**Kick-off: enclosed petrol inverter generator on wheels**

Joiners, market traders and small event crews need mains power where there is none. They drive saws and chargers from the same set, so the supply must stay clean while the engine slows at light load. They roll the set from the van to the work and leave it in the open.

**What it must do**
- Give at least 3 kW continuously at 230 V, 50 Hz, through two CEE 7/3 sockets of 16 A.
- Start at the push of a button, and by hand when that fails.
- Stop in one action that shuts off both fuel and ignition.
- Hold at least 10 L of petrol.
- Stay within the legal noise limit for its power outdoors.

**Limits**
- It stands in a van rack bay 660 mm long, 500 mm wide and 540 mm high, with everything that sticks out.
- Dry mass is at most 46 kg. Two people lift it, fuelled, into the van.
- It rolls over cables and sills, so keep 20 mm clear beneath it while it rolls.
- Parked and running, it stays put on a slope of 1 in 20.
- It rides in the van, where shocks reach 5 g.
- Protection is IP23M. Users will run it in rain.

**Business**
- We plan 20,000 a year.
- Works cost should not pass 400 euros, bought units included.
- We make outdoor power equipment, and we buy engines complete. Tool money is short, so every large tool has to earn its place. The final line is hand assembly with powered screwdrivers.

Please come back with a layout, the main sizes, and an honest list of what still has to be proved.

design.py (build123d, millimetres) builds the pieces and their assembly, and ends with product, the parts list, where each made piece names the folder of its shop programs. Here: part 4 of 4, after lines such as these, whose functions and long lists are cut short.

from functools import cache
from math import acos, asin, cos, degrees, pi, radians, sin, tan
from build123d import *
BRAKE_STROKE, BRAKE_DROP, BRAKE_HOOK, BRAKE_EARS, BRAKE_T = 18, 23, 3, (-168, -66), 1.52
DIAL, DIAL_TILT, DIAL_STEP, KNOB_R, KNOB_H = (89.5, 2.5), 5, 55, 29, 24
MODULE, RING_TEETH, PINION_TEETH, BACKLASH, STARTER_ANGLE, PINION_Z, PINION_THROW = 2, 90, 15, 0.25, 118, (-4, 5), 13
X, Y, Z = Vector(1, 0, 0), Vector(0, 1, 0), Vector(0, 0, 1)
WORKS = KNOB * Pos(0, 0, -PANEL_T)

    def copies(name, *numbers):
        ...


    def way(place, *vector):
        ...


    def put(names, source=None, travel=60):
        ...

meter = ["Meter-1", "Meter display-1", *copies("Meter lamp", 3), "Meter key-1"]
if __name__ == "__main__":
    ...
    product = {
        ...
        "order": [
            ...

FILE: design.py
            {"group": "panel", "steps": [
                put("Panel plate-1"), put("Fascia-1", -Y), *[put([f"Socket-{n}", f"Socket lid-{n}"], -Y) for n in (1, 2)], put(copies("Socket screw", 8), -Y),
                put(meter, Y), put(copies("Meter screw", 2), -Y), put(["Start switch-1", "Start button-1"], -Y), put(["Reset switch-1", "Reset button-1"], -Y),
                put(["Economy switch-1", "Economy rocker-1"], -Y), put(["USB outlet-1", "USB cap-1"], -Y),
                put(["Start nut-1", "USB nut-1", "Panel nut-1"], Y), *[put(name, Y) for name in ("Earth lock washer-1", *copies("Earth lug", 3), "Earth bolt-1")],
                *[put(f"Earth {name}-{n}", -Y) for n in (1, 2) for name in ("washer", "nut")],
                put("@dial works", Y), put(copies("Dial screw", 3), -Y), put("Dial knob-1", -Y), put("Knob screw-1", -Y), put("Knob insert-1", -Y),
                put("Hose clip-2", way(WORKS, -1, 0, 0), 20), put("Hose clip-3", way(WORKS, 1, 0, 0), 20)]},
            put("@panel", -Y, 80), put(copies("Panel screw", 4), -Y),
            {"group": "right cover", "steps": [put("Side cover-1"), put("Foam liner-1", -X)]}, put("@right cover", X), put(copies("Cover screw", 4), X),
            {"group": "left cover", "steps": [put("Starter cover-1"), put("Foam liner-2", X)]}, put("@left cover", -X), put(copies("Cover screw", 5, 6, 7, 8), -X),
            put("Battery-1", X, 110), {"group": "battery door", "steps": [put("Service door-1"), put("Sponge pad-12", -X)]}, put("@battery door", X),
            put(copies("Case screw", 13, 14), X), put("Service door-2", -X), put(copies("Case screw", 15, 16), -X),
            put("Starter grip-1", -X), put("Filler collar-1", Z), put("Fuel cap-1", Z),
        ],
        "show": [
            {"move": {"roll": 150}, "seconds": 0.8}, {"move": {"roll": 0}, "seconds": 0.7}, {"move": {f"brake {n}.slide": -BRAKE_HOOK for n in (1, 2)}, "seconds": 0.2},
            {"move": {"brake 1.turn": -BRAKE_DROP, "brake 2.turn": BRAKE_DROP}, "seconds": 0.2}, {"move": {f"brake {n}.slide": BRAKE_STROKE for n in (1, 2)}, "seconds": 0.3}, {"move": {"dial": 2 * DIAL_STEP}, "seconds": 0.8},
            {"move": {"start": 2, "pinion.slide": PINION_THROW}, "seconds": 0.2}, {"move": {"crank": 360, "pinion.turn": 360 * RING_TEETH / PINION_TEETH}, "seconds": 0.6},
            {"move": {"start": 0, "pinion.slide": 0}, "seconds": 0.1}, {"light": True, "seconds": 0.2}, {"move": {"dial": DIAL_STEP, "crank": 1440}, "seconds": 0.7, "steady": True},
            {"move": {"lid 1": 100, "lid 2": 100, "usb cap": 90, "crank": 3240}, "seconds": 1.2, "steady": True},
        ],
    }
